**Background**

We run visitor and patient transport on large sites and build and repair our own equipment. We need a self-driving electric wheelchair. It takes a seated rider to a chosen destination, or goes where the rider steers by hand. Our sites have RFID tags in the floor, and outdoors we rely on satellite positioning.

**Goals**

- Carry a 75 kg rider at 4.5 km/h.
- Run for 2 hours between charges on mostly level paths.
- Climb short 8° ramps, and stand unpowered on 10° with the rider aboard.
- Stop within 1 m from full speed on the level when the rider hits an emergency stop.
- Turn round inside a 1.8 m circle.
- Let the rider get in and out without climbing over anything.
- Let one attendant push the chair when its power is off.

**Constraints**

- Driving straight, no more than 750 mm wide and 1,200 mm long.
- At least 400 mm clear between the armrests.
- No more than 70 kg without the rider, for our vans.
- Nothing at the front may strike a 50 mm kerb or a 10° ramp before a wheel meets it.
- Each armrest, and each hand grip used for standing up, takes 375 N downward; the grips also take 200 N sideways. The controls take a leaning hand of 200 N. The footrest takes a whole rider, 750 N.
- 24 V system, drawing no more than 330 W at its rating.
- Outdoor use in rain and dust; drives and electronics to IP54.
- Our technicians must be able to change a motor or the battery on site.
- Ten chairs a year. This is a premium product: reliability and appearance come before price, but tooling has to pay for itself over very few chairs.

The designer's answer:

**Where the big wheels go**

I start with the turning circle and the rider's feet. Two driven wheels steered by their speed difference turn the chair about the middle of their axle, with no steering gear. The other two wheels can then be free casters.

With drive at the rear, the casters stand beside the feet. A 250 mm caster with 60 mm trail sweeps 185 mm round its stem. With stems at ±272 mm, that leaves 174 mm between the sweeps, too little for two feet. I put the drive in front and the casters behind, and the footplate fits between 560 mm wheels.

The price is at the tail. A caster pointing straight out reaches 612 + 185 = 797 mm from the turning centre, so the circle is about 1.6 m. Driving forward, the chair runs from the footplate at +348 mm to the caster tyre at −733 mm: 1,081 mm.

**What the wheels must deliver**

I allot 55 kg to the chair at first, but the pieces add up to nearer 63 kg, so I size with 63. With the rider that is 138 kg, or 1,354 N.

- An 8° ramp takes 188 N, plus about 27 N of rolling drag: 215 N, or 30 N m per wheel.
- Holding on 10° takes 235 N.
- 4.5 km/h on a 560 mm tyre is 43 rpm.

A flat 120 W brushed motor gives 0.42 N m at 2,750 rpm. Through 64:1 at 88 % that is a good 23 N m continuous, and the drive board's 11 A limit allows 40 N m peak. The ramp therefore runs on peak torque, which suits short ramps only.

For the 64:1, a worm might not let an attendant push the chair. Two spur stages of 8:1 would need a 136-tooth wheel, 207 mm across at module 1.5. Three stages of 4:1 keep the last wheel to 105 mm. Its tooth force under braking is 44 N m / 51 mm = 860 N, about 140 MPa at the root of a 17-tooth pinion 14 mm in mesh. The gears are case-hardened 16MnCr5, hobbed and ground where they seat.

A 0.6 N m spring-applied brake on each motor gives 275 to 310 N at the tyres, depending on how much gear friction helps. That holds the 10° slope. It also stays below the 420 N or so that I estimate would lift the casters, so a brake half as strong again could pitch the chair forward.

**Carrying a wheel outside the frame**

The wheel turns on two 6003 bearings on a fixed axle, and its plane lies between them. My worst case puts half the total weight on one wheel, 680 N, with 200 N sideways at the floor. At the 17 mm neck behind the axle's collar that is 680 × 72 + 200 × 280 = 105 N m, or 218 MPa if the clamped collar took no share, where heat-treated 42CrMo4 of this size yields at about 750 MPa. The axle nut's preload and fatigue at the collar's sharp corner have still to be worked out.

The axle and gear case bolt to an 8 mm side plate on a frame of welded 6061 box tube. The same load pulls about 2,400 N on the two lower M6 screws, and the front one may take most of it. A 2 mm tube wall alone would bend, so an 8 mm bar inside the rail takes the pull to the top and bottom walls. The caster arms' M8 screws get the same treatment.

The frame is 400 mm wide. Plates, drives and wheels bring the chair to 666 mm over the wheel knobs, and leave 458 mm between the armrest pads.

**Getting in, and leaning on things**

Controls on both armrests would tie the two sides together. I hang the console on a crossbar from one steel column on the right, and it swings 100° outward. A sprung bolt holds it shut; disc springs brake it when open. A hand at the far handle puts 200 N × 0.442 m = 88 N m into the 25 × 3 mm column: about 86 MPa in the full tube, and about 160 MPa beside its cable hole at the worst swing angle.

The armrests lift 100°. At 375 N, 400 mm from the pivot, the 22 × 2.5 mm steel tube sees 191 MPa where it leaves its hub. The stop pin, 25 mm from the pivot, takes 6 kN; it is hardened, and sits 24 mm deep in its bracket. The back post has 3 mm walls and sees about 70 MPa.

A fender skin cannot carry a standing rider, so each grab handle is screwed through it to a 12 mm aluminium stay on the side plate.

**Pushing it, powering it, finding the way**

Separate brake releases could leave one wheel locked. One red slide, pulled 28 mm from behind, throws both brake levers, and a switch on each lever disables that wheel's drive.

The 24 V 13 Ah pack lies low behind the motors. Boards, navigation computer and contactor sit on a tray under the seat, beneath a gasketed hood, with cable glands in the tray's floor. The console cable climbs inside the column, so the swing barely moves it. The stop button breaks the contactor coil and both brakes directly, without software.

A laser scanner sits in the footplate's underside, its lower end 78 mm above the floor, with the slanted foot beam guarding it. The tag reader hangs under the battery tray, and the antennas sit behind the backrest.

**Making ten**

Injection moulds would never pay at ten a year. Large skins are vacuum-formed ABS. Cowls, grab handles and console housings are printed in PA12, which allows bosses and ducts without tools. Plates are laser-cut, and bearing parts milled or turned. The wheel web is spun and welded to a rolled rim. Tyres, caster wheels, motors, brakes, bearings and sensors are bought; the solid tyres cannot puncture.

**Order of work**

The rail bars go in before the end plugs close the rails. Hub drives are built on the bench. The electronics tray goes up complete from below, then drives, motors and battery. Back, seat and side walls follow, and the back shell comes after the side walls because it covers their rear screws. Console, wheels and armrests come last.

In service, a motor comes off inward on three long screws with the gear case still shut. Its leads plug in under the hood, so the seat and hood come off first. The battery slides out rearward after two screws.

**Check against the brief**

- Width 666 mm, length 1,081 mm, turning circle about 1.6 m, armrest gap 458 mm: met.
- Speed: 2,750 / 64 = 43 rpm, 4.5 km/h: met.
- Electrical rating: two motors at 6 A plus 1.3 A of logic is 319 W, against 330 W. Not shown yet, as 6 A supposes a motor 84 % efficient. The current must be measured at rated torque, and a better motor found if it is higher.
- 8° ramp and 10° hold: met by calculation on dry ground. Tyre grip in the wet is to be tested.
- Stopping: 275 N on 138 kg gives 0.39 m, plus brake delay and rotor inertia. To be tested.
- Two hours: the pack allows 156 W on average, and I expect about 90 W on the level. To be tested. At the full 319 W it lasts about an hour.
- Mass: about 63 kg by estimate. To be weighed.
- Front clearance: the lowest point is a footplate screw head at 58 mm, and the rollers clear a 12° ramp. Met. The chair will not climb a 50 mm kerb from rest, though: 80 N m at a 160 mm lever lifts only 500 N.
- Armrest and console column loads: within strength by calculation. With the hand at the armrest's very tip, its tube sees 375 N × 414 mm, or 231 MPa, and the column sees 160 MPa; S355 yields at 355 MPa. The back post then sees just under 80 MPa, against about 115 MPa for 6061 beside a weld. Grab handles, console housing and footplate: to be proof-loaded.
- Pushing with power off: the brakes release, but the model has no push handle, and the back shell hides the hoop. A handle must be added to the hoop; push force to be tested.
- Self-driving: missed. The scanner alone does not see enough, and the chair needs a depth camera as well.
- Clear entry: missed. Console and armrests swing away, but from the side the rider still slides over a wall about 90 mm above the cushion, and from the front the footplate is in the way. The footplate must fold up and leave the floor in front of the seat free to stand on; how the foot beam, rollers and scanner make way has to be worked out. With the footplate up, the chair must not tip at all when a rider getting up leans on both grab handles; a fixed catch that clears a 10° ramp would let it rock that far first.
- Motor or battery changed on site: met, though a motor also needs the seat and hood off.
- IP54: to be tested, once the open slot for each brake's lever has a seal or cover, and the cable hole in the console's floor is sealed. Cost: not costed.

The weakness I like least comes from the front drive. Someone who stands on the footplate of the empty chair tips it, from roughly 390 N by my estimate. It rocks about 12° and stands on two rollers under the footplate. Riders should enter from the side with an armrest up, but nothing makes them. So the folding footplate must be latched up before the console or an armrest opens, and stay up while either is open or the seat is empty. The rider must be able to raise and lower it from the seat without power, or the shut console becomes a trap.

The scanner also sees only a low plane, so a table edge is invisible to it. A depth camera must watch the way ahead, from drops in the floor to the height of the rider's head, and stop the chair; it has to manage on the 11 W left below 330 W, and be tested in sun and rain. Where it sits, so that neither the rider's knees nor the console hide the floor ahead, has to be worked out.

The model that follows still has the fixed footplate, no camera, no push handle, and nothing to stop the chair tipping when a rider getting up leans on both grab handles. Please let nobody ride in the chair until the new footplate is built and tried. Self-driving has to wait for the camera as well.

design.py (build123d, millimetres) builds the pieces and their assembly, and ends with product, the parts list, where each made piece names the folder of its shop programs. Its other words: bodies: what moves as one, the first standing still; joins: how the copies of a body hold; joints: a tree, each at 0 in the pose drawn; stops: copies that meet at the end of a range; loops: pins that close a linkage; couples: gears, screws, belts and cables; rolls: how it runs on the floor; springs: their two ends; cables: drawn only; order: each copy with the way it comes from, and how far; show: about six seconds of the product at work; along: threaded on before the wire is fixed; seat: steadied by a rider; carries: the load of its use; yearly: how many are made in a year; spec: the ratings, loads, sizes and flows of such a product; drives: what moves each axis; tools: tool points with their payload. Part 1 of 4:

FILE: design.py
"""Robotic wheelchair: two large hub-driven front wheels, two covered casters, a swing-out console.

x points forward, y to the rider's left, z up; the origin lies on the floor under the drive axle.
"""
import math
from functools import cache

from build123d import *


SIDES = (-1, 1)  # right, left
CLEAR = {3: 3.4, 4: 4.5, 5: 5.5, 6: 6.6, 8: 9, 10: 11}  # clearance holes, ISO 273
PITCH = {3: 0.5, 4: 0.7, 5: 0.8, 6: 1, 8: 1.25, 10: 1.5, 12: 1.75, 16: 2}
TIGHT, LEAD_IN = 0.02, 0.5  # a pressed seat under its ring or pin; the chamfer at its mouth
ROOT = 0.8  # the blend at a hardened shaft's shoulder
B6900, B6003, B608 = (10, 22, 6, 13.8), (17, 35, 10, 22.8), (8, 22, 7, 12.5)  # ISO 15 ball bearings: bore, outside, width, inner ring


def polar(radius, angle, centre=(0, 0)):
    return (centre[0] + radius * math.cos(math.radians(angle)), centre[1] + radius * math.sin(math.radians(angle)))


def ring_of(radius, count, start=0, centre=(0, 0)):
    return [polar(radius, start + 360 * k / count, centre) for k in range(count)]


def corners_of(length, width):
    return [(i * length / 2, j * width / 2) for i in SIDES for j in SIDES]


# Main sizes
AXLE_Z, HALF_TRACK = 280, 290
TYRE_D, TYRE_W, BEAD_D = 560, 32, 501  # ISO 5775 tyre 32-501
LEAN = 13  # of the backrest
BACK = Plane((-475, 0, 540), x_dir=(-math.sin(math.radians(LEAN)), 0, math.cos(math.radians(LEAN))),
             z_dir=(math.cos(math.radians(LEAN)), 0, math.sin(math.radians(LEAN))))  # the posts' front face; X runs up it

# Frame of welded box tube
TUBE, DEEP_TUBE, FOOT_TUBE, TUBE_WALL, INNER_R = 25, 50, 30, 2, 1
POST_DEPTH, POST_WALL = 35, 3  # a back post bears half the rider's weight on its armrest
FRAME_Y = 200  # outer face
RAIL_Y, CROSS_LENGTH = FRAME_Y - TUBE / 2, 2 * (FRAME_Y - TUBE)
FRAME_FRONT, FRAME_REAR = 55, -474
LOWER_Z, SEAT_Z = 305, 400  # underside of the lower rails, top of the seat rails
LOWER_MID, UPPER_MID = LOWER_Z + DEEP_TUBE / 2, SEAT_Z - TUBE / 2
POST_TOP, HOOP_TOP, HOOP_Y, HOOP_R = 285, 505, 150, 90  # along the back
POST_FOOT = (LOWER_Z + DEEP_TUBE - BACK.origin.Z + POST_DEPTH / 2 * BACK.z_dir.Z) / BACK.x_dir.Z
RAIL_REAR = BACK.origin.X + (BACK.origin.Z - UPPER_MID) * math.tan(math.radians(LEAN))
SEAT_CROSS_X, BACK_CROSS_S = (FRAME_FRONT - TUBE / 2, -385), (30, POST_TOP - TUBE / 2)
BOARD_BOLT_Y, HOOP_BOLT_S = 80, 365
LOWER_BOLT_X, UPPER_BOLT_X, CASTER_BOLT_X, FLOOR_BOLT_X = (-220, -62), (-220, -16), (-410, -335), (-380, -270, -120, -30)
FOOT_X, BEAM_END, BEAM_NOSE = FRAME_FRONT + FOOT_TUBE / 2, 288, 60  # the beam's slanted end reaches under the scanner, and guards it
CALF_BOLT_Z, POST_CABLE_Z = (275, 365), 255
RIVET_NUT_D, ACCESS_D, SPACER_D = 7, 13, {6: 12, 8: 16}  # a spacer passes one wall of a tube, so that its screw clamps the other
DOUBLER = (25, 43, 8)  # flat bar under each spacer in a lower rail, which takes the screw's pull to the top and bottom walls
DOUBLER_Y = FRAME_Y - TUBE_WALL - DOUBLER[2]
WELD_VENT_D = 3  # in the underside of a tube that its welds close

# Side plate
PLATE_T, PLATE_FRONT, PLATE_REAR, PLATE_BOTTOM = 8, 85, -262, 262
PLATE_Y = FRAME_Y + PLATE_T
PLATE_BOLTS = [(x, LOWER_MID - AXLE_Z) for x in LOWER_BOLT_X] + [(x, UPPER_MID - AXLE_Z) for x in UPPER_BOLT_X]
TORQUE_BOLTS = [(-40, 8), (40, 8)]
LINER_BOLTS = [(-248, 85), (-125, 20), (-112, 110)]
STAY_BOLTS = [(44, 65), (76, 42), (76, 108)]
TIE_D, PLATE_TIE = 5, (-72, 84)  # holes for cable ties

# Hub drive: three spur stages of 4:1. Its z runs outward from the side plate.
STAGES = [(1, 17, 68), (1, 18, 72), (1.5, 17, 68)]  # module, pinion, wheel
SPANS = [m * (a + b) / 2 for m, a, b in STAGES]
BACKLASH, ORBIT = 0.06, 66
FIRST_AT = polar(ORBIT, -90)
SECOND_AT = polar(SPANS[2], -90 + math.degrees(math.acos((ORBIT ** 2 + SPANS[2] ** 2 - SPANS[1] ** 2) / (2 * ORBIT * SPANS[2]))))
MOTOR_AT = polar(ORBIT, -90 - 2 * math.degrees(math.asin(SPANS[0] / 2 / ORBIT)))
CASE_FLOOR, CASE_H, CASE_WALL, COVER_T, LUG_R = 10, 52, 4, 10, 6.5
CASE_ROOM = [((0, 0), 55), (MOTOR_AT, 33), (FIRST_AT, 37.5), (SECOND_AT, 39.5)]
LUGS = [polar(CASE_ROOM[k][1] + 5.5, a, CASE_ROOM[k][0]) for k, a in ((0, 72), (0, 144), (1, 184), (2, 268), (3, -42), (3, 32), (0, 108), (1, 225))]
CASE_BOLTS, CASE_DOWELS, CASE_DOWEL_D = LUGS[:6], LUGS[6:], 5
AXLE_BORE, RELIEF_D, SEAL = 17, 18, (60, 72, 8)
MOTOR_D, MOTOR_L, MOTOR_PILOT, MOTOR_SHAFT = 80, 60, 25, 8
MOTOR_BOLTS = ring_of(36, 3, 64, MOTOR_AT)  # tie bolts from its tail, so that it comes off with the gear case shut
BRAKE_D, BRAKE_L, BRAKE_BOLTS = 58, 28, ring_of(24.5, 3, 30)
LEVER_R, LEVER_TIP, LEVER_HUB, LEVER_Z = 70, 9, 24, (11, 14)  # the brake's release lever
ENCODER_D, ENCODER_L, ENCODER_BOLTS = 44, 14, ring_of(18, 2)
GEAR_Z = [(12, 20), (22, 32), (35, 49)]  # faces of the three wheels
PINION_Z = [(11, 21), (20, 33), (34, 50)]
GEAR_SEAT, KEY, KEY_L, KEY_DEPTH, PINION_PIN_Z = 12, 4, 8, 2.5, 7  # DIN 6885 A 4 x 4 x 8
SEAT_D, JOURNAL_D, SLIDE_D = GEAR_SEAT + 0.03, B6900[0] + 0.01, B6003[0] - 0.01  # r6 under a gear, m5 in a 6900, g6 in a 6003
MOTOR_PINION = [(14, 3.5, PINION_Z[0][0]), (19, *PINION_Z[0])]
FIRST_SHAFT = [(JOURNAL_D, 4.2, 10.1), (SEAT_D, 10.1, PINION_Z[1][0]), (20, *PINION_Z[1]), (12, PINION_Z[1][1], 51.9), (JOURNAL_D, 51.9, 57.8)]
SECOND_SHAFT = [(JOURNAL_D, 4.2, 10.1), (SEAT_D, 10.1, GEAR_Z[1][1]), (18, GEAR_Z[1][1], PINION_Z[2][0]), (28.5, *PINION_Z[2]), (12, PINION_Z[2][1], 51.9), (JOURNAL_D, 51.9, 57.8)]
HUB_PILOT, HUB_BOLTS, HUB_FACE = 42, ring_of(25.5, 6), 94
HUB_BEARING_Z = (46, HUB_FACE - B6003[2])
FINAL_BORE = [(84, GEAR_Z[2][0], 43), (HUB_PILOT, 43, GEAR_Z[2][1])]
STUB_AXLE = [(16, -31, -7), (16.98, -7, CASE_FLOOR), (32, CASE_FLOOR, 14), (22, 14, HUB_BEARING_Z[0]), (SLIDE_D, HUB_BEARING_Z[0], HUB_FACE - 1), (12, HUB_FACE - 1, 105)]
AXLE_SOCKET, AXLE_PILOT = (8, 10), (8.2, 14)  # a hex key holds the axle while its nuts are tightened: size and depth
HUB_OUTSIDE = [(HUB_PILOT - 0.04, 43.2, GEAR_Z[2][1]), (SEAL[0], GEAR_Z[2][1], HUB_FACE), (HUB_PILOT - 0.2, HUB_FACE, 96)]
HUB_BORE = [(31, 43.2, HUB_BEARING_Z[0]), (B6003[1] - TIGHT, HUB_BEARING_Z[0], 96)]  # N7, as the outer rings turn
HUB_GAP = HUB_BEARING_Z[1] - HUB_BEARING_Z[0] - B6003[2]

# Drive wheel
WEB_T, WHEEL_Z = 2.5, HALF_TRACK - PLATE_Y
RIM_SECTION = [(-6, -12), (13, -12), (13, -9), (3, -9), (3, 12), (-6, 12), (-6, 10), (0, 10), (0, -10), (-6, -10)]  # inward of the bead seat, across
WEB_SECTION = [(HUB_PILOT / 2, HUB_FACE), (68, HUB_FACE), (228, WHEEL_Z - 9), (243, WHEEL_Z - 9)]
WEB_TOP, DISC_Z = HUB_FACE + WEB_T, 115
FLANGE = [(34.4, HUB_FACE + 0.6, WEB_TOP), (130, WEB_TOP, 102.5), (40, 102.5, DISC_Z)]  # it spreads side loads into the web, and closes the hub
FLANGE_BORE, WEB_BOLTS = [(30, FLANGE[0][1], 107), (6, 107, DISC_Z)], ring_of(57, 6, 30)
DISC_R, DISC_T, DISC_HOLE, DISC_EDGE_Z = 262, 1.9, 12, WHEEL_Z + TYRE_W / 2 + 0.1
CAP_D, CAP_H, CAP_EDGE, CAP_RECESS = 136, 5, 3, (41, 3)
KNOB_D, FLUTE_D, KNOB_FLUTES = 38, 12, ring_of(20, 6)
KNOB, WAVE_GAP = [(6, -14, -4.7), (11.8, -4.7, 0), (KNOB_D, 0, 4.5)], 0.7

# Caster: its origin lies on the floor under the stem
STEM_AT, TRAIL, CASTER_D, CASTER_W = (-548, 272), 60, 250, 50
HEAD_D, HEAD_Z = 66, (291, 355)
ARM_OUTLINE = [(-315, FRAME_Y, 2), (-315, 214, 6), (-424, 214, 30), (-536, 290), (-556, 262), (-466, FRAME_Y, 12)]
STEM_BEARING_Z, HEAD_WAIST = (296, 296 + B6003[2] + HUB_GAP), 30
CIRCLIP, CIRCLIP_GROOVE = (1.5, 3.4, 5.4, 2.5), (37, 1.6)  # DIN 472 for a 35 bore: thickness, back, lug, eye; its groove's diameter and width
CIRCLIP_Z = STEM_BEARING_Z[0] - CIRCLIP_GROOVE[1]
FORK_T, FORK_GAP, CROWN_Z, CROWN_L, FORK_EYE, AXLE_HOLE = 4, 54, 253, 44, 15, 8.4
STEM = [(12, CROWN_Z - 8, CROWN_Z + FORK_T), (38, CROWN_Z + FORK_T, 263), (22, 263, STEM_BEARING_Z[0]), (SLIDE_D, STEM_BEARING_Z[0], 343), (12, 343, 354)]
CASTER_HUB_W = 44
COWL_R, COWL_Y, COWL_WALL, COWL_SEAT, COWL_BOLTS = 118, 45, 2.5, 2, [(17, 198), (42, 154)]
NECK = [(289, 0, 66, 66, 32.5), (256, -1, 79, 79, 30), (205, 4, 98, 82, 30), (150, 22, 100, 72, 28)]  # z, x, length, width, corner

# Footplate
FOOTPLATE, FOOTPLATE_X, FOOTPLATE_Z, FOOTPLATE_R = (210, 384, 24), 243, 94, 32
BEAM_Z, FOOT_BOLT_X = FOOTPLATE_Z - FOOT_TUBE / 2, (160, 235)
MAT_INSET, MAT_T = 14, 2
FOOT_POCKETS = [((92, 74, 24), -49, (69, 148)), ((92, 84, 24), 49, (75,)), ((92, 42, 20), 49, (164,))]  # size, x, each y
SCANNER, SCANNER_X, SCANNER_POCKET, SCANNER_BOLTS = (46, 46, 18), 288, (54, 54, 19), [(-18, -18), (18, 18)]
ROLLER_X, ROLLER_Y, ROLLER_Z, ROLLER_D, ROLLER_W = 305, 130, 75, 30, 30  # the rollers clear a kerb of 60 and a ramp of 12 degrees
BRACKET_T, BRACKET_X, BRACKET_W, ROLLER_BOLTS = 2, (-56, 11), ROLLER_W + 5, [(-46, 0), (-26, 0)]
CLIP_Y = BRACKET_W / 2 + 0.3

# Side shell, in the wheel's plane from the axle; its z runs outward from the liner
SHELL_Y, SHELL_T, LINER_T, GLUE_LINE = 236, 2.6, 4, 0.12
LINER_Y = SHELL_Y - LINER_T
LINER_SPACER = [(18, 0, LINER_Y - PLATE_Y), (7.5, LINER_Y - PLATE_Y, SHELL_Y - PLATE_Y)]
LINER_POST_S, LINER_POST_L = 100, SHELL_Y - FRAME_Y  # a flanged post ties the side wall's tail to the back post
LINER_POST, LINER_POST_BORE = [(14, 0, LINER_POST_L), (22, LINER_POST_L, LINER_POST_L + 2)], (11, 24)
LINER_POST_AT = BACK.from_local_coords((LINER_POST_S, 0, -POST_DEPTH / 2))
SIDE_OUTLINE = [(0, 332), (-400, 332, 100), (-458, 428, 22), (-555, 428, 22), (-546, 200, 330), (-300, -40, 30), (0, -40)]
FENDER_R, FENDER_SLOPE, ARCH_R, SILL_TILT, SILL = 343, 15, 287, 3.4, -4
GRIP_BOLT_ANGLES, GRIP_AXIS, GRIP_BOLT_Z, GRIP_W = (45, 75), 60, 14, 34  # both screws of a grab handle point the same way
STAY_R, STAY_T, STAY_END = 330, 12, 22  # a forked stay under the fender takes the handle's load to the side plate
STAY_Y = SHELL_Y + GRIP_BOLT_Z - STAY_T / 2
GRIP_SPACER = [(18, 0, 15), (9, 15, 26)]
GRIP_RELIEF = 0.3  # over the liner's edge; the underside runs on inward at the fender's slope
GRIP_OUTLINE = [(*polar(325, 93),), (*polar(300, 67),), (*polar(325, 41),), (*polar(358, 41), 8), (*polar(384, 51), 70), (*polar(380, 68), 200), (*polar(354, 93), 8)]
GRIP_OPENING = [(*polar(300, 67),), (*polar(300, 49),), (*polar(356, 49), 8), (*polar(363, 57), 60), (*polar(355, 67), 8)]

# Seat and back
BOARD_T, CLOTH, FOAM_INSET = 9, 1, 1.15
SEAT_Y, SEAT_FRONT, SEAT_REAR, SEAT_EDGE = 228, 143, -438, 22
SEAT_PROFILE = [(SEAT_REAR, -20), (SEAT_FRONT, -20), (SEAT_FRONT, 138, 58), (-290, 108, 900), (SEAT_REAR, 112, 26)]
SEAT_CORE, SEAT_CORES = (66, 60), [(x, y) for x in range(-310, 0, 90) for y in range(-170, 171, 85)]  # the foam is cored from below
BACK_HALF = [(-34, 228, 26), (140, 228, 40), (170, 198, 25), (252, 198, 40), (290, 212, 60), (570, 196, 74), (600, 80, 160)]
BACK_T, BOLSTER, PANEL_Y, BACK_EDGE = 44, 15, 128, 20
RIB_S, RIB_R, RIB_DEPTH = range(80, 540, 24), 7, 1.6
BACK_SHELL_HALF = [(-240, 228, 0), (140, 228, 600), (300, 214, 900), (570, 192, 70), (598, 80, 200)]
BACK_SHELL_END, BACK_SHELL_GAP, BACK_SHELL_DEPTH = -160, 3.5, 42
SHELL_SPACER = [(18, 0, BACK_SHELL_GAP + BACK_SHELL_DEPTH - SHELL_T), (9, BACK_SHELL_GAP + BACK_SHELL_DEPTH - SHELL_T, BACK_SHELL_GAP + BACK_SHELL_DEPTH)]
BACK_SHELL_BOLTS = [(s, k * y) for s, y in ((-2, 140), (440, 90)) for k in SIDES]
BACK_SHELL_LIFT, POST_NOTCH = 8, (26, 23)  # the shell goes on low and slides up; a notch in its rim, so wide and deep, passes each liner post
SOCKET_AT, SOCKET_HOLE = (90, 0), 22.3  # the charge socket, in the back shell
BACK_BOLTS = [(s, k * BOARD_BOLT_Y) for s in BACK_CROSS_S for k in SIDES] + [(HOOP_BOLT_S, k * HOOP_Y) for k in SIDES]
SEAT_BOLTS = [(x, k * BOARD_BOLT_Y) for x in SEAT_CROSS_X for k in SIDES]
BLADE, BLADE_T, BLADE_BOLTS = (522, 652, 90), 3, [(545, -28), (545, 28)]
HEADREST_PROFILE, HEADREST_Y = [(566, -30, 26), (676, -26, 32), (676, 58, 40), (566, 70, 26)], 113
CALF_Z, CALF_PAD_T = (245, 398), 20
CALF_X = FRAME_FRONT + FOOT_TUBE

# Armrest
PIVOT_S, PIVOT_N, ARM_Y, ARM_LIFT = 211, 18, 253, 100
PIVOT = BACK.from_local_coords((PIVOT_S, 0, PIVOT_N))
ARM_HUB_D, ARM_HUB_W, ARM_LUG, ARM_LENGTH = 70, 30, (58, 34), 472
ARM_TUBE, ARM_TUBE_WALL, ARM_SOCKET, ARM_PIN_X, ARM_PAD = 22, 2.5, 20, 42, (48, 42, 17)
BRACKET_H, BRACKET_FOOT, BRACKET_BOLTS = 35, 11, [(-25, -TUBE / 2 - PIVOT_N), (25, -TUBE / 2 - PIVOT_N)]
STOP_R, STOP_D = 25, 10
FRICTION_T, DISC_SPRING = 3, (16.3, 31.5, 0.8, 1.3)  # bore, outside, thickness, height when it presses
PIVOT_HEAD = FRICTION_T + ARM_HUB_W + DISC_SPRING[3]
PIVOT_PIN = [(15.96, -20, PIVOT_HEAD), (ARM_HUB_D - 2, PIVOT_HEAD, 42)]
PIVOT_PIN_BORE = [(8.5, PIVOT_PIN[0][1], 37), (15, 37, 42)]

# Console: its origin lies on the column's axis, at floor level
COLUMN_AT, COLUMN_D, COLUMN_WALL, COLUMN_Z, SWING = (30, -251), 25, 3, (356, 741), 100
CLAMP_H, CLAMP_FLANGE, CLAMP_BOLTS = 44, 13, corners_of(56, 28)
CLAMP_Z, COLUMN_CABLE_Z, COLUMN_CABLE_D = COLUMN_Z[0] + CLAMP_H / 2, 440, 12
COLLAR_Z, COLLAR_D, SLEEVE_Z, BUSH_D, BUSH_END = 628, 38, (641, 724), 29, 0.2
SLEEVE_OUTSIDE = [(22.5, SLEEVE_Z[0]), (23, SLEEVE_Z[0] + 0.5), (23, 690), (32, 718), (32, SLEEVE_Z[1] - 0.5), (31.5, SLEEVE_Z[1])]
BAR_OUTLINE = [(-56, -36, 36), (102, -36, 36), (190, 235, 30), (166, 294, 28), (90, 294, 28), (66, 190, 70), (-56, 100, 50)]
BAR_Z, BAR_PLATE_T, BAR_WALL = (722, 761), 8, 2.5
BAR_FIELD, BAR_FIELD_DEPTH = [(-28, -10, 16), (84, -10, 16), (134, 150, 14), (82, 150, 20), (-28, 84, 20)], 1  # a sunk field in the cover's top
BAR_TOP = SLEEVE_Z[1] + BAR_PLATE_T
SLEEVE_BOLTS, BAR_BOLTS = ring_of(24, 4, 15), [(-32, 70), (88, -10), (132, 150), (82, 172)]
BAR_TIES = [(112, 186), (134, 176)]
LATCH_ANGLE, LATCH_TRAVEL, LATCH_Z, INDEX_R = 30, 8, BAR_TOP + 6, 28
GUIDE_U, GUIDE, GUIDE_BOLT_V, LUG_U = (38, 71), (10, 28, 12), 9.5, (77, 89)
LATCH_BOLT = [(7.9, 21, 43), (11, 43, 46), (7.9, 46, 89)]
THRUST_T, INDEX_T, COLUMN_SPRING = 1, 8, (25.5, 39.6, 0.5, 0.7)  # two such springs, nested, brake the swing
INDEX_STOP, RING_U, RING_R = (25, 240, 10), 64, 27
SENSOR_U, SENSOR = 108, (20, 10, 8)  # it sees the bolt's tail whenever the bolt is not home
STALK_AT, STALK_D, STALK_BOLTS = (130, 251), 70, ring_of(25, 3, 60)
NOSE, NOSE_Z, POD_Z, HOUSING_WALL = (-66, 68, 42), (774, 828), (798, 834), 2.5  # from the stalk
POD_HALF = [(-88, 0), (-88, 78, 22), (-45, 100, 30), (14, 94, 26), (38, 42, 10)]
LOOP_X, LOOP_Y, LOOP_Z, LOOP_D, LOOP_BOLT_Y = (-68, 2), (52, 180), 817, 12, 64
JOYSTICK_X, SCREEN_X, SCREEN = -44, 8, (50, 69, 5.5)  # the glass of a 2.8 inch panel
POD_REAR, BUTTON_Z, STOP_Y, KEY_Y, BUTTON_HOLE = POD_HALF[0][0], 813, 19, -19, 16.2  # stop button and power key face the rider
POD_REAR_WALL = 5  # it is a beam between the loop handles' rear sockets
STALK_PAD = (54, 94, 3)  # a ring on the body's floor takes the handles' load to the stalk: bore, outside, height
POD_BOLTS = [(x, k * 34) for x in (-58, 57) for k in SIDES]

# Electrics
SHEET_T, SHEET_R = 2, 2.5
FLOOR_X, FLOOR_WALL = (-424, 16), (160, 16)
HOOD, HOOD_X, HOOD_T, HOOD_FLANGE, HOOD_CORNER = (370, 324, 76), -181, 2.2, 16, 20
HOOD_BOLTS = corners_of(354, 308) + corners_of(118, 308) + corners_of(354, 102)
GASKET_T, CLINCH_H, CLINCH = 3, 2, {4: (5.4, 7.9), 5: (6.4, 8.7)}  # the hood stops on its clinch nuts, and squeezes the gasket by a third; a nut's hole and body
BATTERY, BATTERY_X, TRAY_X, TRAY_Y, TRAY_Z = (100, 320, 105), -238, (-290, -98), 168, 168
BATTERY_BOLTS, TAG_X, TAG_BOLTS = [(BATTERY_X, k * 120) for k in SIDES], -140, [(0, -45), (0, 45)]
BOARD, BOARD_HOLES, PCB_T, STANDOFF = (100, 70), corners_of(92, 62), 1.6, 8
BOARD_AT = [(-85, -102), (-85, 102), (-225, 102)]  # right drive, left drive, power
BOARD_Z = LOWER_Z - SHEET_T + STANDOFF
CONSOLE_BOARD, CONSOLE_BOARD_HOLES, CONSOLE_BOARD_AT = (66, 50), corners_of(58, 42), (-12, 0, 783)
COMPUTER, COMPUTER_AT, COMPUTER_BOLTS = (140, 110, 42), (-250, -83), corners_of(120, 90)
CONTACTOR_AT, BLOCK_AT, UNIT_BOLTS = (-250, 15), (-150, 0), [(0, -26), (0, 26)]
BREAKER_AT, VENT_AT = (-325, 45), (-315, 100)
GLAND_D, GLANDS, GLAND_WAYS = 20, [(-35, -40), (-35, 40), (-80, 0)], [((-3.5, 0), 6), ((3, 3), 4), ((3, -3), 4)]  # each way: its place and its cable
REAR_GLAND_D, REAR_GLAND = 25, (-330, 0)
REAR_WAYS = [((3, 4.5), 4), ((3, -4.5), 4), ((6.5, 0), 2), ((-5.5, 0), 5), ((-2.5, -6.5), 2), ((-2.5, 6.5), 2)]  # plus, minus, thermistor, charger, two antennas
GPS_AT, WLAN_AT = (545, 110), (545, -110)
DRIVE_PLUGS = {"supply": (-20, -25), "motor": (20, -28), "brake": (44, 12), "encoder": (26, 28), "bus": (-29, 28)}
POWER_PLUGS = {"supply": (-32, -28), "charge": (-14, -28), "pack": (2, -28), "coil": (13, -28), "computer": (28, -28), "console": (-24, 28), "right": (2, 28), "left": (24, 28)}
CONSOLE_PLUGS = {"bus": (6, -17), "latch": (6, -8), "buttons": (26, -9), "joystick": (-27, 0), "screen": (26, 5)}  # the first two on the underside

# Freewheel: one slide under the tray, pulled from behind, throws the release levers of both brakes
FREEWHEEL, SLIDE_Z, SLIDE_T, SLIDE_Y, SLIDE_W = 28, 295, 3, 136, 20
SLIDE_BAR, SLIDE_GRIP, HAND_HOLE = (-474, -452), (-526, 64), (30, 96, 14)
SLIDE_GUIDES, SLIDE_GUIDE = [(x, k * SLIDE_Y) for x in (-395, -155) for k in SIDES], [(16, 0, 4.8), (8, 4.8, 8.2)]
LEVER_SWING = math.degrees(math.asin(FREEWHEEL / 2 / LEVER_R))  # each way from upright


# ---------------------------------------------------------------- sketches and blanks that several pieces share

def outline(corners):
    """A face through corners (x, y) or (x, y, radius)."""
    with BuildSketch() as sketch:
        with BuildLine():
            Polyline(*[c[:2] for c in corners], close=True)
        make_face()
        for x, y, *radius in corners:
            if any(radius):
                fillet(sketch.vertices().sort_by_distance((x, y, 0))[0], radius[0])
    face = sketch.sketch.face()
    return face if face.normal_at().Z > 0 else -face


def both_halves(half):
    return [(x, -y, *r) for x, y, *r in half if y] + half[::-1]


def stepped(steps, edge=0.5, inside=False, rooted=()):
    """The profile (radius, z) of a shaft or bore of steps (diameter, from, to), its corners chamfered; the rooted steps blend into their shoulders."""
    way, points = -1 if inside else 1, []
    for k, (d, start, end) in enumerate(steps):
        for z, other, along in ((start, k - 1, 1), (end, k + 1, -1)):
            rise = way * (d - steps[other][0]) / 2 if 0 <= other < len(steps) else 2 * edge
            size = min(edge, rise) if rise > 0.2 else -ROOT if k in rooted and rise < -1.5 * ROOT else 0
            corner = [(d / 2 - way * size, z), (d / 2, z + along * abs(size))][::along]
            points += [p for p in dict.fromkeys(corner) if p not in points[-1:]]
    return points


def turned(outside, bore=None):
    """A round blank about z from its two profiles."""
    bore = bore or [(0, outside[0][1]), (0, outside[-1][1])]
    with BuildPart() as blank:
        with BuildSketch(Plane.XZ):
            add(outline(outside + bore[::-1]))
        revolve(axis=Axis.Z)
    return blank.part


def sleeve_profiles(bore, outside, length, edge=0.3):
    return stepped([(outside, 0, length)], edge), stepped([(bore, 0, length)], edge, inside=True)


def rods(points, d, start, end):
    """Cylinders along z at the points: bosses to add, or holes to take away."""
    return [Solid.make_cylinder(d / 2, abs(end - start), Plane((x, y, min(start, end)))) for x, y in points]


def drillings(points, d, face, depth, thread=None):
    """Blind holes from a face along z (depth: + up, - down), with the drill's point; a tapped one is d over the length of its thread."""
    way, core = math.copysign(1, depth), d - PITCH[d] if thread else d
    wall = [(d / 2, 0), (d / 2, way * thread), (core / 2, way * thread)] if thread else [(d / 2, 0)]
    hole = turned(wall + [(core / 2, depth)], [(0, 0), (0, depth + way * core * 0.3)])
    return [Pos(x, y, face) * hole for x, y in points]


def seats(points, d, face, depth):
    """Flat-bottomed or through bores from a face along z (depth: + up, - down), each with its lead-in."""
    way = math.copysign(1, depth)
    bore = turned([(d / 2 + LEAD_IN, 0), (d / 2, way * LEAD_IN), (d / 2, depth)])
    return [Pos(x, y, face) * bore for x, y in points]


def countersinks(points, size, face):
    """For ISO 10642 heads, in a face that looks up."""
    cone = Solid.make_cone(0.12 * size, 1.12 * size, size, Plane((0, 0, -size)))
    return [Pos(x, y, face) * cone for x, y in points]


def tooth_outline(module, teeth):
    """Involute teeth of 20 degrees, the first on +x."""
    pitch = module * teeth / 2
    base, tip, root = pitch * math.cos(math.radians(20)), pitch + module, pitch - 1.25 * module
    involute = lambda r: math.degrees(math.tan(math.acos(base / r)) - math.acos(base / r))
    half = lambda r: 90 / teeth - math.degrees(BACKLASH / 2 / pitch) + involute(pitch) - involute(max(r, base))
    foot = max(base, root)
    radii = (foot, (foot + tip) / 2, tip)
    edges = []
    for k in range(teeth):
        middle, following = 360 * k / teeth, 360 * (k + 1) / teeth
        rising, falling = ([polar(r, middle + s * half(r)) for r in radii[::-s]] for s in SIDES)
        bottom = [polar(root, middle + half(foot)), polar(root, following - half(foot))]
        edges += [Edge.make_three_point_arc(*rising), Edge.make_line(rising[2], falling[0]), Edge.make_three_point_arc(*falling), Edge.make_line(*bottom)]
        if foot > root:
            edges += [Edge.make_line(falling[2], bottom[0]), Edge.make_line(bottom[1], polar(foot, following - half(foot)))]
    return Face(Wire(edges))


def tooth_gaps(module, teeth, start, end):
    with BuildPart() as gaps:
        with BuildSketch(Plane.XY.offset(start)):
            Circle(module * (teeth / 2 + 2))
            add(tooth_outline(module, teeth), mode=Mode.SUBTRACT)
        extrude(amount=end - start)
    return gaps.part


def tube_section(width, height, wall=TUBE_WALL):
    with BuildSketch() as section:
        RectangleRounded(width, height, INNER_R + wall)
        RectangleRounded(width - 2 * wall, height - 2 * wall, INNER_R, mode=Mode.SUBTRACT)
    return section.sketch.face()


def box_tube(plane, width, height, length, wall=TUBE_WALL):
    """A length of box tube along the plane's z."""
    with BuildPart() as tube:
        with BuildSketch(plane):
            add(tube_section(width, height, wall))
        extrude(amount=length)
    return tube.part


def bores(holes):
    """Holes (point, direction, diameter, depth) in any direction."""
    return [Solid.make_cylinder(d / 2, depth, Plane(point, z_dir=way)) for point, way, d, depth in holes]


def down(points, d, face, depth, way=-1):
    """Such holes along z."""
    return [((x, y, face), (0, 0, way), d, depth) for x, y in points]


def bent_strip(path, thickness, radius, plane, width):
    """Sheet of one thickness along the corners of its middle line, with round bends."""
    with BuildPart() as strip:
        with BuildSketch(plane):
            with BuildLine():
                FilletPolyline(*path, radius=radius + thickness / 2)
            trace(line_width=thickness)
        extrude(amount=width / 2, both=True)
    return strip.part


# ---------------------------------------------------------------- frame

def spacer_holes(side, places, size, z=0):
    """Across a rail or post: the spacer's hole in the inner wall, the screw's in the outer."""
    return [((x, -side * TUBE / 2, z), (0, side, 0), d, depth) for x in places for d, depth in ((SPACER_D[size] + 0.2, 4), (CLEAR[size], TUBE))]


def head_holes(points):
    """Up through a tube: the screw's head passes the lower wall and bears on the upper."""
    return [((x, y, -TUBE / 2), (0, 0, 1), d, depth) for x, y in points for d, depth in ((ACCESS_D, 4), (CLEAR[6], TUBE))]


def lower_rail_holes(side):
    return spacer_holes(side, LOWER_BOLT_X, 6) + spacer_holes(side, CASTER_BOLT_X, 8) + [((x, 0, -DEEP_TUBE / 2), (0, 0, 1), RIVET_NUT_D, 6) for x in FLOOR_BOLT_X]


def seat_rail_holes(side):
    return spacer_holes(side, UPPER_BOLT_X, 6)


def back_post_holes(side):
    liner_post = [((LINER_POST_S, side * TUBE / 2, 0), (0, -side, 0), d, depth) for d, depth in ((ACCESS_D, 4), (CLEAR[6], TUBE))]
    return spacer_holes(-side, [PIVOT_S + s for s, _ in BRACKET_BOLTS], 8, (POST_DEPTH - TUBE) / 2) + liner_post


CROSS_TUBE_HOLES, HOOP_HOLES = head_holes([(0, k * BOARD_BOLT_Y) for k in SIDES]), head_holes([(HOOP_BOLT_S, k * HOOP_Y) for k in SIDES])
AXLE_TUBE_HOLES = [((0, k * BOARD_BOLT_Y, -TUBE / 2), (0, 0, 1), ACCESS_D, TUBE) for k in SIDES]
REAR_TUBE_HOLES = [((0, 0, -DEEP_TUBE / 2), (0, 0, 1), WELD_VENT_D, 4)]
FOOT_POST_HOLES = [((FOOT_TUBE / 2, 0, z), (-1, 0, 0), RIVET_NUT_D, 6) for z in CALF_BOLT_Z] + [((-FOOT_TUBE / 2, 0, POST_CABLE_Z), (1, 0, 0), ACCESS_D, 6)]
FOOT_BEAM_HOLES = [((x - FOOT_X, 0, -FOOT_TUBE / 2), (0, 0, 1), d, depth) for x in FOOT_BOLT_X for d, depth in ((SPACER_D[8] + 0.2, 4), (CLEAR[8], FOOT_TUBE))]


def lower_rail(side):
    with BuildPart() as rail:
        add(box_tube(Plane.YZ.offset(FRAME_REAR), TUBE, DEEP_TUBE, FRAME_FRONT - FRAME_REAR))
        add(bores(lower_rail_holes(side)), mode=Mode.SUBTRACT)
    return rail.part


def seat_rail(side):
    with BuildPart() as rail:
        add(box_tube(Plane.YZ.offset(FRAME_FRONT), TUBE, TUBE, RAIL_REAR - FRAME_FRONT - TUBE))
        split(bisect_by=Plane((RAIL_REAR, 0, 0), z_dir=BACK.z_dir))
        add(bores(seat_rail_holes(side)), mode=Mode.SUBTRACT)
    return rail.part


def back_post(side):
    with BuildPart() as post:
        add(box_tube(Plane.YZ.offset(POST_TOP), TUBE, POST_DEPTH, POST_FOOT - POST_TOP - TUBE, POST_WALL))
        split(bisect_by=Plane((POST_FOOT, 0, 0), z_dir=(BACK.x_dir.Z, 0, BACK.z_dir.Z)))
        add(bores(back_post_holes(side)), mode=Mode.SUBTRACT)
    return post.part


def make_right_lower_rail():
    return lower_rail(-1)


def make_left_lower_rail():
    return lower_rail(1)


def make_right_seat_rail():
    return seat_rail(-1)


def make_left_seat_rail():
    return seat_rail(1)


def make_right_back_post():
    return back_post(-1)


def make_left_back_post():
    return back_post(1)


def cross_member(height, holes=()):
    with BuildPart() as tube:
        add(box_tube(Plane.XZ.offset(-CROSS_LENGTH / 2), TUBE, height, CROSS_LENGTH))
        if holes:
            add(bores(holes), mode=Mode.SUBTRACT)
    return tube.part


def make_cross_tube():
    return cross_member(TUBE, CROSS_TUBE_HOLES)


def make_axle_tube():
    return cross_member(TUBE, AXLE_TUBE_HOLES)


def make_rear_tube():
    return cross_member(DEEP_TUBE, REAR_TUBE_HOLES)


def make_foot_post():
    with BuildPart() as post:
        add(box_tube(Plane.XY.offset(SEAT_Z), FOOT_TUBE, DEEP_TUBE, BEAM_Z - SEAT_Z - FOOT_TUBE))
        split(bisect_by=Plane((0, 0, BEAM_Z), z_dir=(-1, 0, 1)))
        add(bores(FOOT_POST_HOLES), mode=Mode.SUBTRACT)
    return post.part


def make_foot_beam():
    with BuildPart() as beam:
        add(box_tube(Plane.YZ.offset(-FOOT_TUBE), DEEP_TUBE, FOOT_TUBE, BEAM_END - FOOT_X + 2 * FOOT_TUBE))
        split(bisect_by=Plane((0, 0, 0), z_dir=(1, 0, -1)))
        split(bisect_by=Plane((BEAM_END - FOOT_X, 0, 0), z_dir=(-1, 0, -math.tan(math.radians(BEAM_NOSE)))))
        add(bores(FOOT_BEAM_HOLES), mode=Mode.SUBTRACT)
    return beam.part


def make_back_hoop():
    top = HOOP_TOP - TUBE / 2
    with BuildPart() as hoop:
        with BuildLine() as path:
            FilletPolyline((POST_TOP, -HOOP_Y), (top, -HOOP_Y), (top, HOOP_Y), (POST_TOP, HOOP_Y), radius=HOOP_R)
        with BuildSketch(Plane.YZ.offset(POST_TOP)):
            with Locations((-HOOP_Y, 0)):
                add(tube_section(TUBE, TUBE))
        sweep(path=path.wire())
        add(bores(HOOP_HOLES), mode=Mode.SUBTRACT)
    return hoop.part


def doubler(size):
    with BuildPart() as bar:
        Box(*DOUBLER, align=(Align.CENTER, Align.CENTER, Align.MIN))
        add(rods([(0, 0)], CLEAR[size], 0, DOUBLER[2]), mode=Mode.SUBTRACT)
    return bar.part


def make_rail_doubler():
    return doubler(6)


def make_large_rail_doubler():
    return doubler(8)


CLAMP_HOLES = [(COLUMN_AT[0] + x, CLAMP_Z - AXLE_Z + z) for x, z in CLAMP_BOLTS]


@cache
def side_plate_blank():
    top, bottom = SEAT_Z - AXLE_Z, PLATE_BOTTOM - AXLE_Z
    with BuildSketch() as blank:
        add(outline([(PLATE_REAR, top, 6), (PLATE_REAR, 32, 14), (-60, bottom, 20), (FRAME_FRONT, bottom, 10), (PLATE_FRONT, 30, 20), (PLATE_FRONT, top, 6)]))
        with Locations(MOTOR_AT, (-MOTOR_AT[0], MOTOR_AT[1])):
            Circle(MOTOR_D / 2 + 2, mode=Mode.SUBTRACT)
        with Locations((-140, 72)):
            RectangleRounded(120, 60, 14, mode=Mode.SUBTRACT)
    return blank.sketch.face()


def make_side_plate():
    with BuildPart() as plate:
        extrude(side_plate_blank(), amount=PLATE_T)
        add(rods([(0, 0)], AXLE_BORE, 0, PLATE_T) + rods(PLATE_BOLTS + TORQUE_BOLTS, CLEAR[6], 0, PLATE_T) + rods([PLATE_TIE], TIE_D, 0, PLATE_T), mode=Mode.SUBTRACT)
        add(rods(LINER_BOLTS, 5, 0, PLATE_T) + rods(CLAMP_HOLES + STAY_BOLTS, 6, 0, PLATE_T), mode=Mode.SUBTRACT)
    return plate.part


# ---------------------------------------------------------------- hub drive

def belt_round(circles, grow=0):
    """The face inside a taut band round circles (centre, radius), taken anticlockwise."""
    angles = []
    for (a, ra), (b, rb) in zip(circles, circles[1:] + circles[:1]):
        angles.append(math.degrees(math.atan2(b[1] - a[1], b[0] - a[0]) - math.acos((ra - rb) / math.dist(a, b))))
    edges = []
    for k, (centre, radius) in enumerate(circles):
        (after, next_radius), turn = circles[(k + 1) % len(circles)], (angles[k] - angles[k - 1]) % 360
        arc = [polar(radius + grow, angles[k - 1] + turn * f, centre) for f in (0, 0.5, 1)]
        edges += [Edge.make_three_point_arc(*arc), Edge.make_line(arc[2], polar(next_radius + grow, angles[k], after))]
    return Face(Wire(edges))


@cache
def case_outline():
    with BuildSketch() as sketch:
        add(belt_round(CASE_ROOM, CASE_WALL))
        with Locations(*LUGS):
            Circle(LUG_R)
        fillet([v for v in sketch.vertices() if any(abs(math.dist((v.X, v.Y), lug) - LUG_R) < 0.01 for lug in LUGS)
                and belt_round(CASE_ROOM, CASE_WALL).distance_to(v) < 0.01], 11)
    return sketch.sketch.face()


SHAFTS, SHAFT_SEAT, RELIEF_Z = [FIRST_AT, SECOND_AT], B6900[1] + 0.02, CASE_FLOOR - B6900[2] - 1  # the bearings are pressed on their shafts, and slide into these seats
TAPPED, MOTOR_TAPPED, DOWEL_DEPTH = (17, 14), (14, 11.5), 10.5  # a blind hole is drilled and tapped so deep


def make_gear_case():
    with BuildPart() as case:
        extrude(case_outline(), amount=CASE_H)
        with BuildSketch(Plane.XY.offset(CASE_FLOOR)):
            add(belt_round(CASE_ROOM))
        extrude(amount=CASE_H, mode=Mode.SUBTRACT)
        add(seats([(0, 0)], AXLE_BORE, CASE_FLOOR, -CASE_FLOOR) + seats([MOTOR_AT], MOTOR_PILOT, 0, CASE_FLOOR), mode=Mode.SUBTRACT)
        add(seats(SHAFTS, SHAFT_SEAT, CASE_FLOOR, -B6900[2]) + rods(SHAFTS, RELIEF_D, RELIEF_Z, CASE_FLOOR), mode=Mode.SUBTRACT)
        add(drillings(MOTOR_BOLTS, 4, 0, *MOTOR_TAPPED) + rods(TORQUE_BOLTS, 6, 0, CASE_FLOOR), mode=Mode.SUBTRACT)
        add(drillings(CASE_BOLTS, 5, CASE_H, -TAPPED[0], TAPPED[1]) + drillings(CASE_DOWELS, CASE_DOWEL_D - TIGHT, CASE_H, -DOWEL_DEPTH), mode=Mode.SUBTRACT)
    return case.part


def make_gear_cover():
    with BuildPart() as cover:
        extrude(case_outline(), amount=COVER_T)
        add(seats([(0, 0)], SEAL[1], COVER_T, -COVER_T), mode=Mode.SUBTRACT)
        add(seats(SHAFTS, SHAFT_SEAT, 0, B6900[2]) + rods(SHAFTS, RELIEF_D, 0, CASE_FLOOR - RELIEF_Z), mode=Mode.SUBTRACT)
        add(rods(CASE_BOLTS, CLEAR[5], 0, COVER_T) + rods(CASE_DOWELS, CASE_DOWEL_D + 0.05, 0, COVER_T), mode=Mode.SUBTRACT)
    return cover.part


PINION_PIN_HOLE = [((-7, 0, PINION_PIN_Z), (1, 0, 0), 3, 14)]


def make_motor_pinion():
    with BuildPart() as pinion:
        add(turned(stepped(MOTOR_PINION, 0.3), stepped([(MOTOR_SHAFT, MOTOR_PINION[0][1], MOTOR_PINION[-1][2])], 0.3, inside=True)))
        add(tooth_gaps(*STAGES[0][:2], *PINION_Z[0]), mode=Mode.SUBTRACT)
        add(bores(PINION_PIN_HOLE), mode=Mode.SUBTRACT)
    return pinion.part


KEY_Z = (GEAR_Z[0][0] + 3.5, sum(GEAR_Z[1]) / 2)


def keyseat_outline(stage):
    with BuildSketch(Plane.YZ.offset(GEAR_SEAT / 2 - KEY_DEPTH)) as keyseat:
        with Locations((0, KEY_Z[stage - 1])):
            SlotOverall(KEY_L, KEY, rotation=90)
    return keyseat.sketch.face()


def pinion_shaft(steps, stage):
    with BuildPart() as shaft:
        add(turned(stepped(steps, 0.3, rooted=range(len(steps)))))
        add(tooth_gaps(*STAGES[stage][:2], *PINION_Z[stage]), mode=Mode.SUBTRACT)
        extrude(keyseat_outline(stage), amount=KEY, mode=Mode.SUBTRACT)
    return shaft.part


def make_first_pinion_shaft():
    return pinion_shaft(FIRST_SHAFT, 1)


def make_second_pinion_shaft():
    return pinion_shaft(SECOND_SHAFT, 2)


def gear_blank(stage):
    module, _, teeth = STAGES[stage]
    return [(module * (teeth + 2), *GEAR_Z[stage])]


KEYWAY_TO, LIGHTENING = GEAR_SEAT / 2 + 1.8, (ring_of(20, 6, 30), 14)


def keyed_gear(stage):
    with BuildPart() as gear:
        add(turned(stepped(gear_blank(stage), 0.3), stepped([(GEAR_SEAT, *GEAR_Z[stage])], ROOT + 0.2, inside=True)))
        add(tooth_gaps(*STAGES[stage][::2], *GEAR_Z[stage]), mode=Mode.SUBTRACT)
        with Locations((KEYWAY_TO / 2, 0, 0)):
            Box(KEYWAY_TO, KEY, 2 * CASE_H, mode=Mode.SUBTRACT)
        add(rods(*LIGHTENING, *GEAR_Z[stage]), mode=Mode.SUBTRACT)
    return gear.part


def make_first_gear():
    return keyed_gear(0)


def make_second_gear():
    return keyed_gear(1)


def final_bore(steps=FINAL_BORE):
    """The recess meets the web in a chamfer, against quench cracks."""
    mouth, wall, (r, z), *pilot = stepped(steps, inside=True)
    return [mouth, wall, (r, z - 1.5), (r - 1.5, z), *pilot]


def make_final_gear():
    with BuildPart() as gear:
        add(turned(stepped(gear_blank(2), 0.3), final_bore()))
        add(tooth_gaps(*STAGES[2][::2], *GEAR_Z[2]), mode=Mode.SUBTRACT)
        add(rods(HUB_BOLTS, CLEAR[5], *GEAR_Z[2]), mode=Mode.SUBTRACT)
    return gear.part


def make_stub_axle():
    with BuildPart() as axle:
        add(turned(stepped(STUB_AXLE, 0.8)))
        add(drillings([(0, 0)], AXLE_PILOT[0], STUB_AXLE[0][1], AXLE_PILOT[1]), mode=Mode.SUBTRACT)
        with BuildSketch(Plane.XY.offset(STUB_AXLE[0][1])):
            RegularPolygon(AXLE_SOCKET[0] / 2, 6, major_radius=False)
        extrude(amount=AXLE_SOCKET[1], mode=Mode.SUBTRACT)
    return axle.part


def make_wheel_hub():
    with BuildPart() as hub:
        add(turned(stepped(HUB_OUTSIDE), stepped(HUB_BORE, inside=True)))
        add(drillings(HUB_BOLTS, 5, GEAR_Z[2][1], *TAPPED) + drillings(HUB_BOLTS, 5, HUB_FACE, -TAPPED[0], TAPPED[1]), mode=Mode.SUBTRACT)
    return hub.part


SLEEVES = {  # bore, outside, length
    "Inner spacer": (17.2, 22, HUB_GAP), "Outer spacer": (31, 34.8, HUB_GAP), "Post spacer": (CLEAR[8], SPACER_D[8], TUBE - POST_WALL),
    "Caster wheel spacer": (8.2, 12, CASTER_HUB_W - 2 * B608[2]), "Fork spacer": (8.2, 12, (FORK_GAP - CASTER_HUB_W) / 2),
    "Rail spacer": (CLEAR[6], SPACER_D[6], TUBE - TUBE_WALL), "Short rail spacer": (CLEAR[6], SPACER_D[6], TUBE - TUBE_WALL - DOUBLER[2]),
    "Large rail spacer": (CLEAR[8], SPACER_D[8], TUBE - TUBE_WALL - DOUBLER[2]),
    "Beam spacer": (CLEAR[8], SPACER_D[8], FOOT_TUBE - TUBE_WALL), "Armrest bush": (16.2, 20.08, ARM_HUB_W),
    "Column bush": (COLUMN_D + 0.3, BUSH_D + 0.08, SLEEVE_Z[1] - SLEEVE_Z[0] - 2 * BUSH_END), "Anti tip roller": (8.2, ROLLER_D, ROLLER_W),
    "Stay spacer": (CLEAR[6], 18, STAY_Y - PLATE_Y)}


def sleeve(bore, outside, length):
    return turned(*sleeve_profiles(bore, outside, length))


def make_inner_spacer():
    return sleeve(*SLEEVES["Inner spacer"])


def make_outer_spacer():
    return sleeve(*SLEEVES["Outer spacer"])


def make_post_spacer():
    return sleeve(*SLEEVES["Post spacer"])


def make_caster_wheel_spacer():
    return sleeve(*SLEEVES["Caster wheel spacer"])


def make_fork_spacer():
    return sleeve(*SLEEVES["Fork spacer"])


def make_rail_spacer():
    return sleeve(*SLEEVES["Rail spacer"])


def make_short_rail_spacer():
    return sleeve(*SLEEVES["Short rail spacer"])


def make_large_rail_spacer():
    return sleeve(*SLEEVES["Large rail spacer"])


def make_beam_spacer():
    return sleeve(*SLEEVES["Beam spacer"])


def make_stay_spacer():
    return sleeve(*SLEEVES["Stay spacer"])


def make_armrest_bush():
    return sleeve(*SLEEVES["Armrest bush"])


def make_column_bush():
    return sleeve(*SLEEVES["Column bush"])


def make_anti_tip_roller():
    return sleeve(*SLEEVES["Anti tip roller"])


# ---------------------------------------------------------------- drive wheel

def make_rim():
    with BuildPart() as rim:
        with BuildSketch(Plane.XZ):
            add(outline([(BEAD_D / 2 - inward, across) for inward, across in RIM_SECTION]))
        revolve(axis=Axis.Z)
    return rim.part


def make_wheel_web():
    with BuildPart() as web:
        add(turned([(r, z + WEB_T) for r, z in WEB_SECTION], WEB_SECTION))
        add(rods(HUB_BOLTS + WEB_BOLTS, CLEAR[5], HUB_FACE, WEB_TOP), mode=Mode.SUBTRACT)
    return web.part


def make_tyre():
    seat, crown, half = BEAD_D / 2, TYRE_D / 2, TYRE_W / 2
    with BuildPart() as tyre:
        with BuildSketch(Plane.XZ):
            add(outline([(seat, -10), (seat + 6.2, -10), (seat + 6.2, -half, 2.5), (crown, -half, 14), (crown, half, 14), (seat + 6.2, half, 2.5), (seat + 6.2, 10), (seat, 10)]))
        revolve(axis=Axis.Z)
    return tyre.part


def make_wheel_flange():
    with BuildPart() as flange:
        add(turned(stepped(FLANGE), stepped(FLANGE_BORE, 0.3, inside=True)))
        add(rods(HUB_BOLTS, CLEAR[5], *FLANGE[1][1:]) + rods(WEB_BOLTS, 5, *FLANGE[1][1:]), mode=Mode.SUBTRACT)
    return flange.part


def disc_body(inset):
    """The wheel disc's dome, from a little under its rim."""
    top = DISC_Z + DISC_T - inset
    with BuildPart() as dome:
        with BuildSketch(Plane.XZ):
            add(outline([(0, DISC_EDGE_Z - 8), (DISC_R + 3 - inset, DISC_EDGE_Z - 8), (DISC_R - 2 - inset * 0.8, DISC_EDGE_Z + 5 - inset, 5 - inset), (150, top, 1250 - inset), (0, top)]))
        revolve(axis=Axis.Z)
    return dome.part


def make_wheel_disc():
    with BuildPart() as disc:
        add(disc_body(0))
        add(disc_body(DISC_T), mode=Mode.SUBTRACT)
        split(bisect_by=Plane.XY.offset(DISC_EDGE_Z))
        add(rods([(0, 0)], DISC_HOLE, 0, 2 * DISC_Z), mode=Mode.SUBTRACT)
    return disc.part


def make_wheel_cap():
    with BuildPart() as cap:
        add(ring(DISC_HOLE, CAP_D, CAP_H))
        fillet(cap.edges().group_by(Axis.Z)[-1].sort_by(SortBy.RADIUS)[-1], CAP_EDGE)
        add(rods([(0, 0)], *CAP_RECESS, CAP_H), mode=Mode.SUBTRACT)
    return cap.part


def make_cap_knob():
    with BuildPart() as knob:
        add(turned(stepped(KNOB, 0.6)))
        add(rods(KNOB_FLUTES, FLUTE_D, 0, KNOB[-1][2]), mode=Mode.SUBTRACT)
    return knob.part

# ---------------------------------------------------------------- caster

def caster_arm_outline(side):
    with BuildSketch() as sketch:
        add(outline([(x - STEM_AT[0], side * (y - STEM_AT[1]), *r) for x, y, *r in ARM_OUTLINE]))
        Circle(HEAD_D / 2)
        fillet([v for v in sketch.vertices() if abs(math.hypot(v.X, v.Y) - HEAD_D / 2) < 0.01 and abs(v.Y) > 0.01], 12)
    return sketch.sketch.face()


STEM_WASHER_Z = STEM_BEARING_Z[1] + B6003[2]
STEM_SEAT, STEM_SEAT_DEPTH = B6003[1] - TIGHT, STEM_WASHER_Z - HEAD_Z[0]


def caster_arm_holes(side):
    return [((x - STEM_AT[0], side * (FRAME_Y - STEM_AT[1]), LOWER_MID), (0, side, 0), CLEAR[8], ARM_OUTLINE[1][1] - FRAME_Y) for x in CASTER_BOLT_X]


def caster_arm(side):
    with BuildPart() as arm:
        with BuildSketch(Plane.XY.offset(HEAD_Z[0])):
            add(caster_arm_outline(side))
        extrude(amount=HEAD_Z[1] - HEAD_Z[0])
        add(rods([(0, 0)], HEAD_WAIST, *HEAD_Z) + seats([(0, 0)], STEM_SEAT, HEAD_Z[0], STEM_SEAT_DEPTH), mode=Mode.SUBTRACT)
        add(rods([(0, 0)], CIRCLIP_GROOVE[0], CIRCLIP_Z, STEM_BEARING_Z[0]), mode=Mode.SUBTRACT)
        add(bores(caster_arm_holes(side)), mode=Mode.SUBTRACT)
    return arm.part


def make_right_caster_arm():
    return caster_arm(-1)


def make_left_caster_arm():
    return caster_arm(1)


def make_head_cap():
    with BuildPart() as cap:
        with BuildSketch(Plane.XZ):
            add(outline([(0, 2.5), (12.5, 0), (12.5, -7), (HEAD_WAIST / 2 - 0.6, -7), (HEAD_WAIST / 2 - 0.05, -6), (HEAD_WAIST / 2 - 0.05, 0), (HEAD_D / 2, 0), (HEAD_D / 2, 4.5, 3.5), (0, 6)]))
        revolve(axis=Axis.Z)
    return cap.part


def make_caster_stem():
    return turned(stepped(STEM, 0.6))


def fork_leg_blank():
    knee = CROWN_Z - 22
    with BuildSketch() as leg:
        add(outline([(-CROWN_L / 2, CROWN_Z + FORK_T / 2), (-CROWN_L / 2, knee - 14, 20), polar(FORK_EYE, 222, (TRAIL, CASTER_D / 2)), polar(FORK_EYE, 26, (TRAIL, CASTER_D / 2)),
                     (CROWN_L / 2, knee - 4, 10), (CROWN_L / 2, CROWN_Z + FORK_T / 2)]))
        with Locations((TRAIL, CASTER_D / 2)):
            Circle(FORK_EYE)
            Circle(AXLE_HOLE / 2, mode=Mode.SUBTRACT)
    return leg.sketch.face()


def make_fork_leg():
    with BuildPart() as leg:
        extrude(fork_leg_blank(), amount=FORK_T)
        add(rods(COWL_BOLTS, 4, 0, FORK_T), mode=Mode.SUBTRACT)
    return leg.part


def make_fork_crown():
    with BuildPart() as crown:
        with BuildSketch():
            Rectangle(CROWN_L, FORK_GAP)
            Circle(STEM[0][0] / 2 + 0.15, mode=Mode.SUBTRACT)
        extrude(amount=FORK_T)
    return crown.part


def cowl_body(inset):
    with BuildPart() as body:
        with BuildSketch(Plane((TRAIL, 0, CASTER_D / 2))):
            add(outline(both_halves([(0, COWL_Y - inset), (64, COWL_Y - inset, 250), (COWL_R - inset, 37 - inset, 10 - inset)])))
        revolve(axis=Axis((TRAIL, 0, CASTER_D / 2), (0, 1, 0)))
        for z, x, length, width, corner in NECK:
            with BuildSketch(Plane((x, 0, z + inset * (0.1 if z == NECK[0][0] else z == NECK[-1][0])))):
                RectangleRounded(length - 2 * inset, width - 2 * inset, corner - inset)
        loft()
    return body.part


@cache
def make_left_cowl():
    leg = FORK_GAP / 2 + FORK_T
    across = Plane((0, 0, 0), x_dir=(1, 0, 0), z_dir=(0, -1, 0))
    with BuildPart() as cowl:
        add(cowl_body(0))
        with BuildPart(mode=Mode.SUBTRACT):
            add(cowl_body(COWL_WALL))
            add([across * boss for boss in rods(COWL_BOLTS, 14, -leg, -COWL_Y)], mode=Mode.SUBTRACT)
        add([across * cut for cut in rods([(TRAIL, CASTER_D / 2)], CASTER_D + 8, FORK_GAP / 2, -FORK_GAP / 2)], mode=Mode.SUBTRACT)
        add([across * cut for cut in rods(COWL_BOLTS, CLEAR[4], -leg, -COWL_Y) + rods(COWL_BOLTS, 8.6, -leg - COWL_SEAT, -COWL_Y - 1)], mode=Mode.SUBTRACT)
        split(bisect_by=Plane.XZ.offset(-0.15), keep=Keep.BOTTOM)
    return cowl.part


def make_right_cowl():
    return mirror(make_left_cowl(), Plane.XZ)


def make_caster_wheel():
    """250 x 50, a foam tyre on a nylon centre with seats for two 608 bearings."""
    hub, tyre, seat = CASTER_HUB_W / 2, CASTER_W / 2, B608[1] / 2 - TIGHT
    with BuildPart() as wheel:
        with BuildSketch(Plane.XZ):
            add(outline(both_halves([(9, hub - B608[2]), (seat, hub - B608[2]), (seat, hub), (18, hub), (22, 4), (72, 4), (76, 20), (84, 20), (84, tyre, 4), (CASTER_D / 2, tyre, 22)])))
        revolve(axis=Axis.Z)
    return wheel.part


# ---------------------------------------------------------------- footplate

def rounded(length, width, radius, centre=(0, 0)):
    with BuildSketch() as sketch:
        with Locations(centre):
            RectangleRounded(length, width, radius)
    return sketch.sketch.face()


def foot_outline(inset=0):
    return rounded(FOOTPLATE[0] - 2 * inset, FOOTPLATE[1] - 2 * inset, FOOTPLATE_R - inset)


def foot_pockets():
    """A list of equal pockets for each size."""
    return [[rounded(*size, (x, k * y)) for y in rows for k in SIDES] for size, x, rows in FOOT_POCKETS]


def scanner_pocket():
    return rounded(*SCANNER_POCKET[:2], 7, (SCANNER_X - FOOTPLATE_X, 0))


FOOT_BOLTS = [(x - FOOTPLATE_X, 0) for x in FOOT_BOLT_X]
SCANNER_HOLES = [(SCANNER_X - FOOTPLATE_X + x, y) for x, y in SCANNER_BOLTS]
ROLLER_HOLES = [(ROLLER_X - FOOTPLATE_X + x, k * ROLLER_Y) for k in SIDES for x, _ in ROLLER_BOLTS]
MAT_Z, FOOT_POCKET_DEPTH, FOOT_EDGE = FOOTPLATE[2] - 1.5, 19, 8


def make_footplate():
    with BuildPart() as plate:
        extrude(foot_outline(), amount=FOOTPLATE[2])
        fillet(plate.edges().group_by(Axis.Z)[-1], FOOT_EDGE)
        with BuildSketch(Plane.XY.offset(MAT_Z)):
            add(foot_outline(MAT_INSET))
        extrude(amount=MAT_T, mode=Mode.SUBTRACT)
        extrude(sum(foot_pockets(), []), amount=FOOT_POCKET_DEPTH, mode=Mode.SUBTRACT)
        extrude(scanner_pocket(), amount=SCANNER_POCKET[2], mode=Mode.SUBTRACT)
        add(rods(FOOT_BOLTS, 8, 0, MAT_Z) + rods(SCANNER_HOLES, CLEAR[3], 0, MAT_Z) + countersinks(SCANNER_HOLES, 3, MAT_Z), mode=Mode.SUBTRACT)
        add(drillings(ROLLER_HOLES, 6, 0, *TAPPED), mode=Mode.SUBTRACT)
    return plate.part


def make_foot_mat():
    with BuildPart() as mat:
        extrude(foot_outline(MAT_INSET + 0.4), amount=MAT_T)
        add(rods(SCANNER_HOLES, 7.5, 0, MAT_T), mode=Mode.SUBTRACT)  # the scanner's screws come out through it
    return mat.part


ROLLER_DROP = FOOTPLATE_Z - ROLLER_Z


def roller_cheek():
    (rear, front), bottom = BRACKET_X, -ROLLER_DROP - 10
    with BuildSketch() as cheek:
        add(outline([(rear, 0), (rear, -14, 3), (-10, bottom, 10), (front, bottom, 10), (front, 0)]))
        with Locations((0, -ROLLER_DROP)):
            Circle(4.2, mode=Mode.SUBTRACT)
    return cheek.sketch.face()


def make_roller_bracket():
    y, z = (BRACKET_W - BRACKET_T) / 2, -BRACKET_T / 2
    with BuildPart() as bracket:
        add(bent_strip([(-y, -50), (-y, z), (y, z), (y, -50)], BRACKET_T, BRACKET_T, Plane.YZ.offset(sum(BRACKET_X) / 2), BRACKET_X[1] - BRACKET_X[0]))
        with BuildSketch(Plane.XZ):
            add(roller_cheek())
        extrude(amount=BRACKET_W, both=True, mode=Mode.INTERSECT)
        add(rods(ROLLER_BOLTS, CLEAR[6], 0, -BRACKET_T), mode=Mode.SUBTRACT)
    return bracket.part


ROLLER_PIN, E_GROOVE = [(8, -CLIP_Y - 3, CLIP_Y + 3)], (7, 1)  # DIN 6799-7
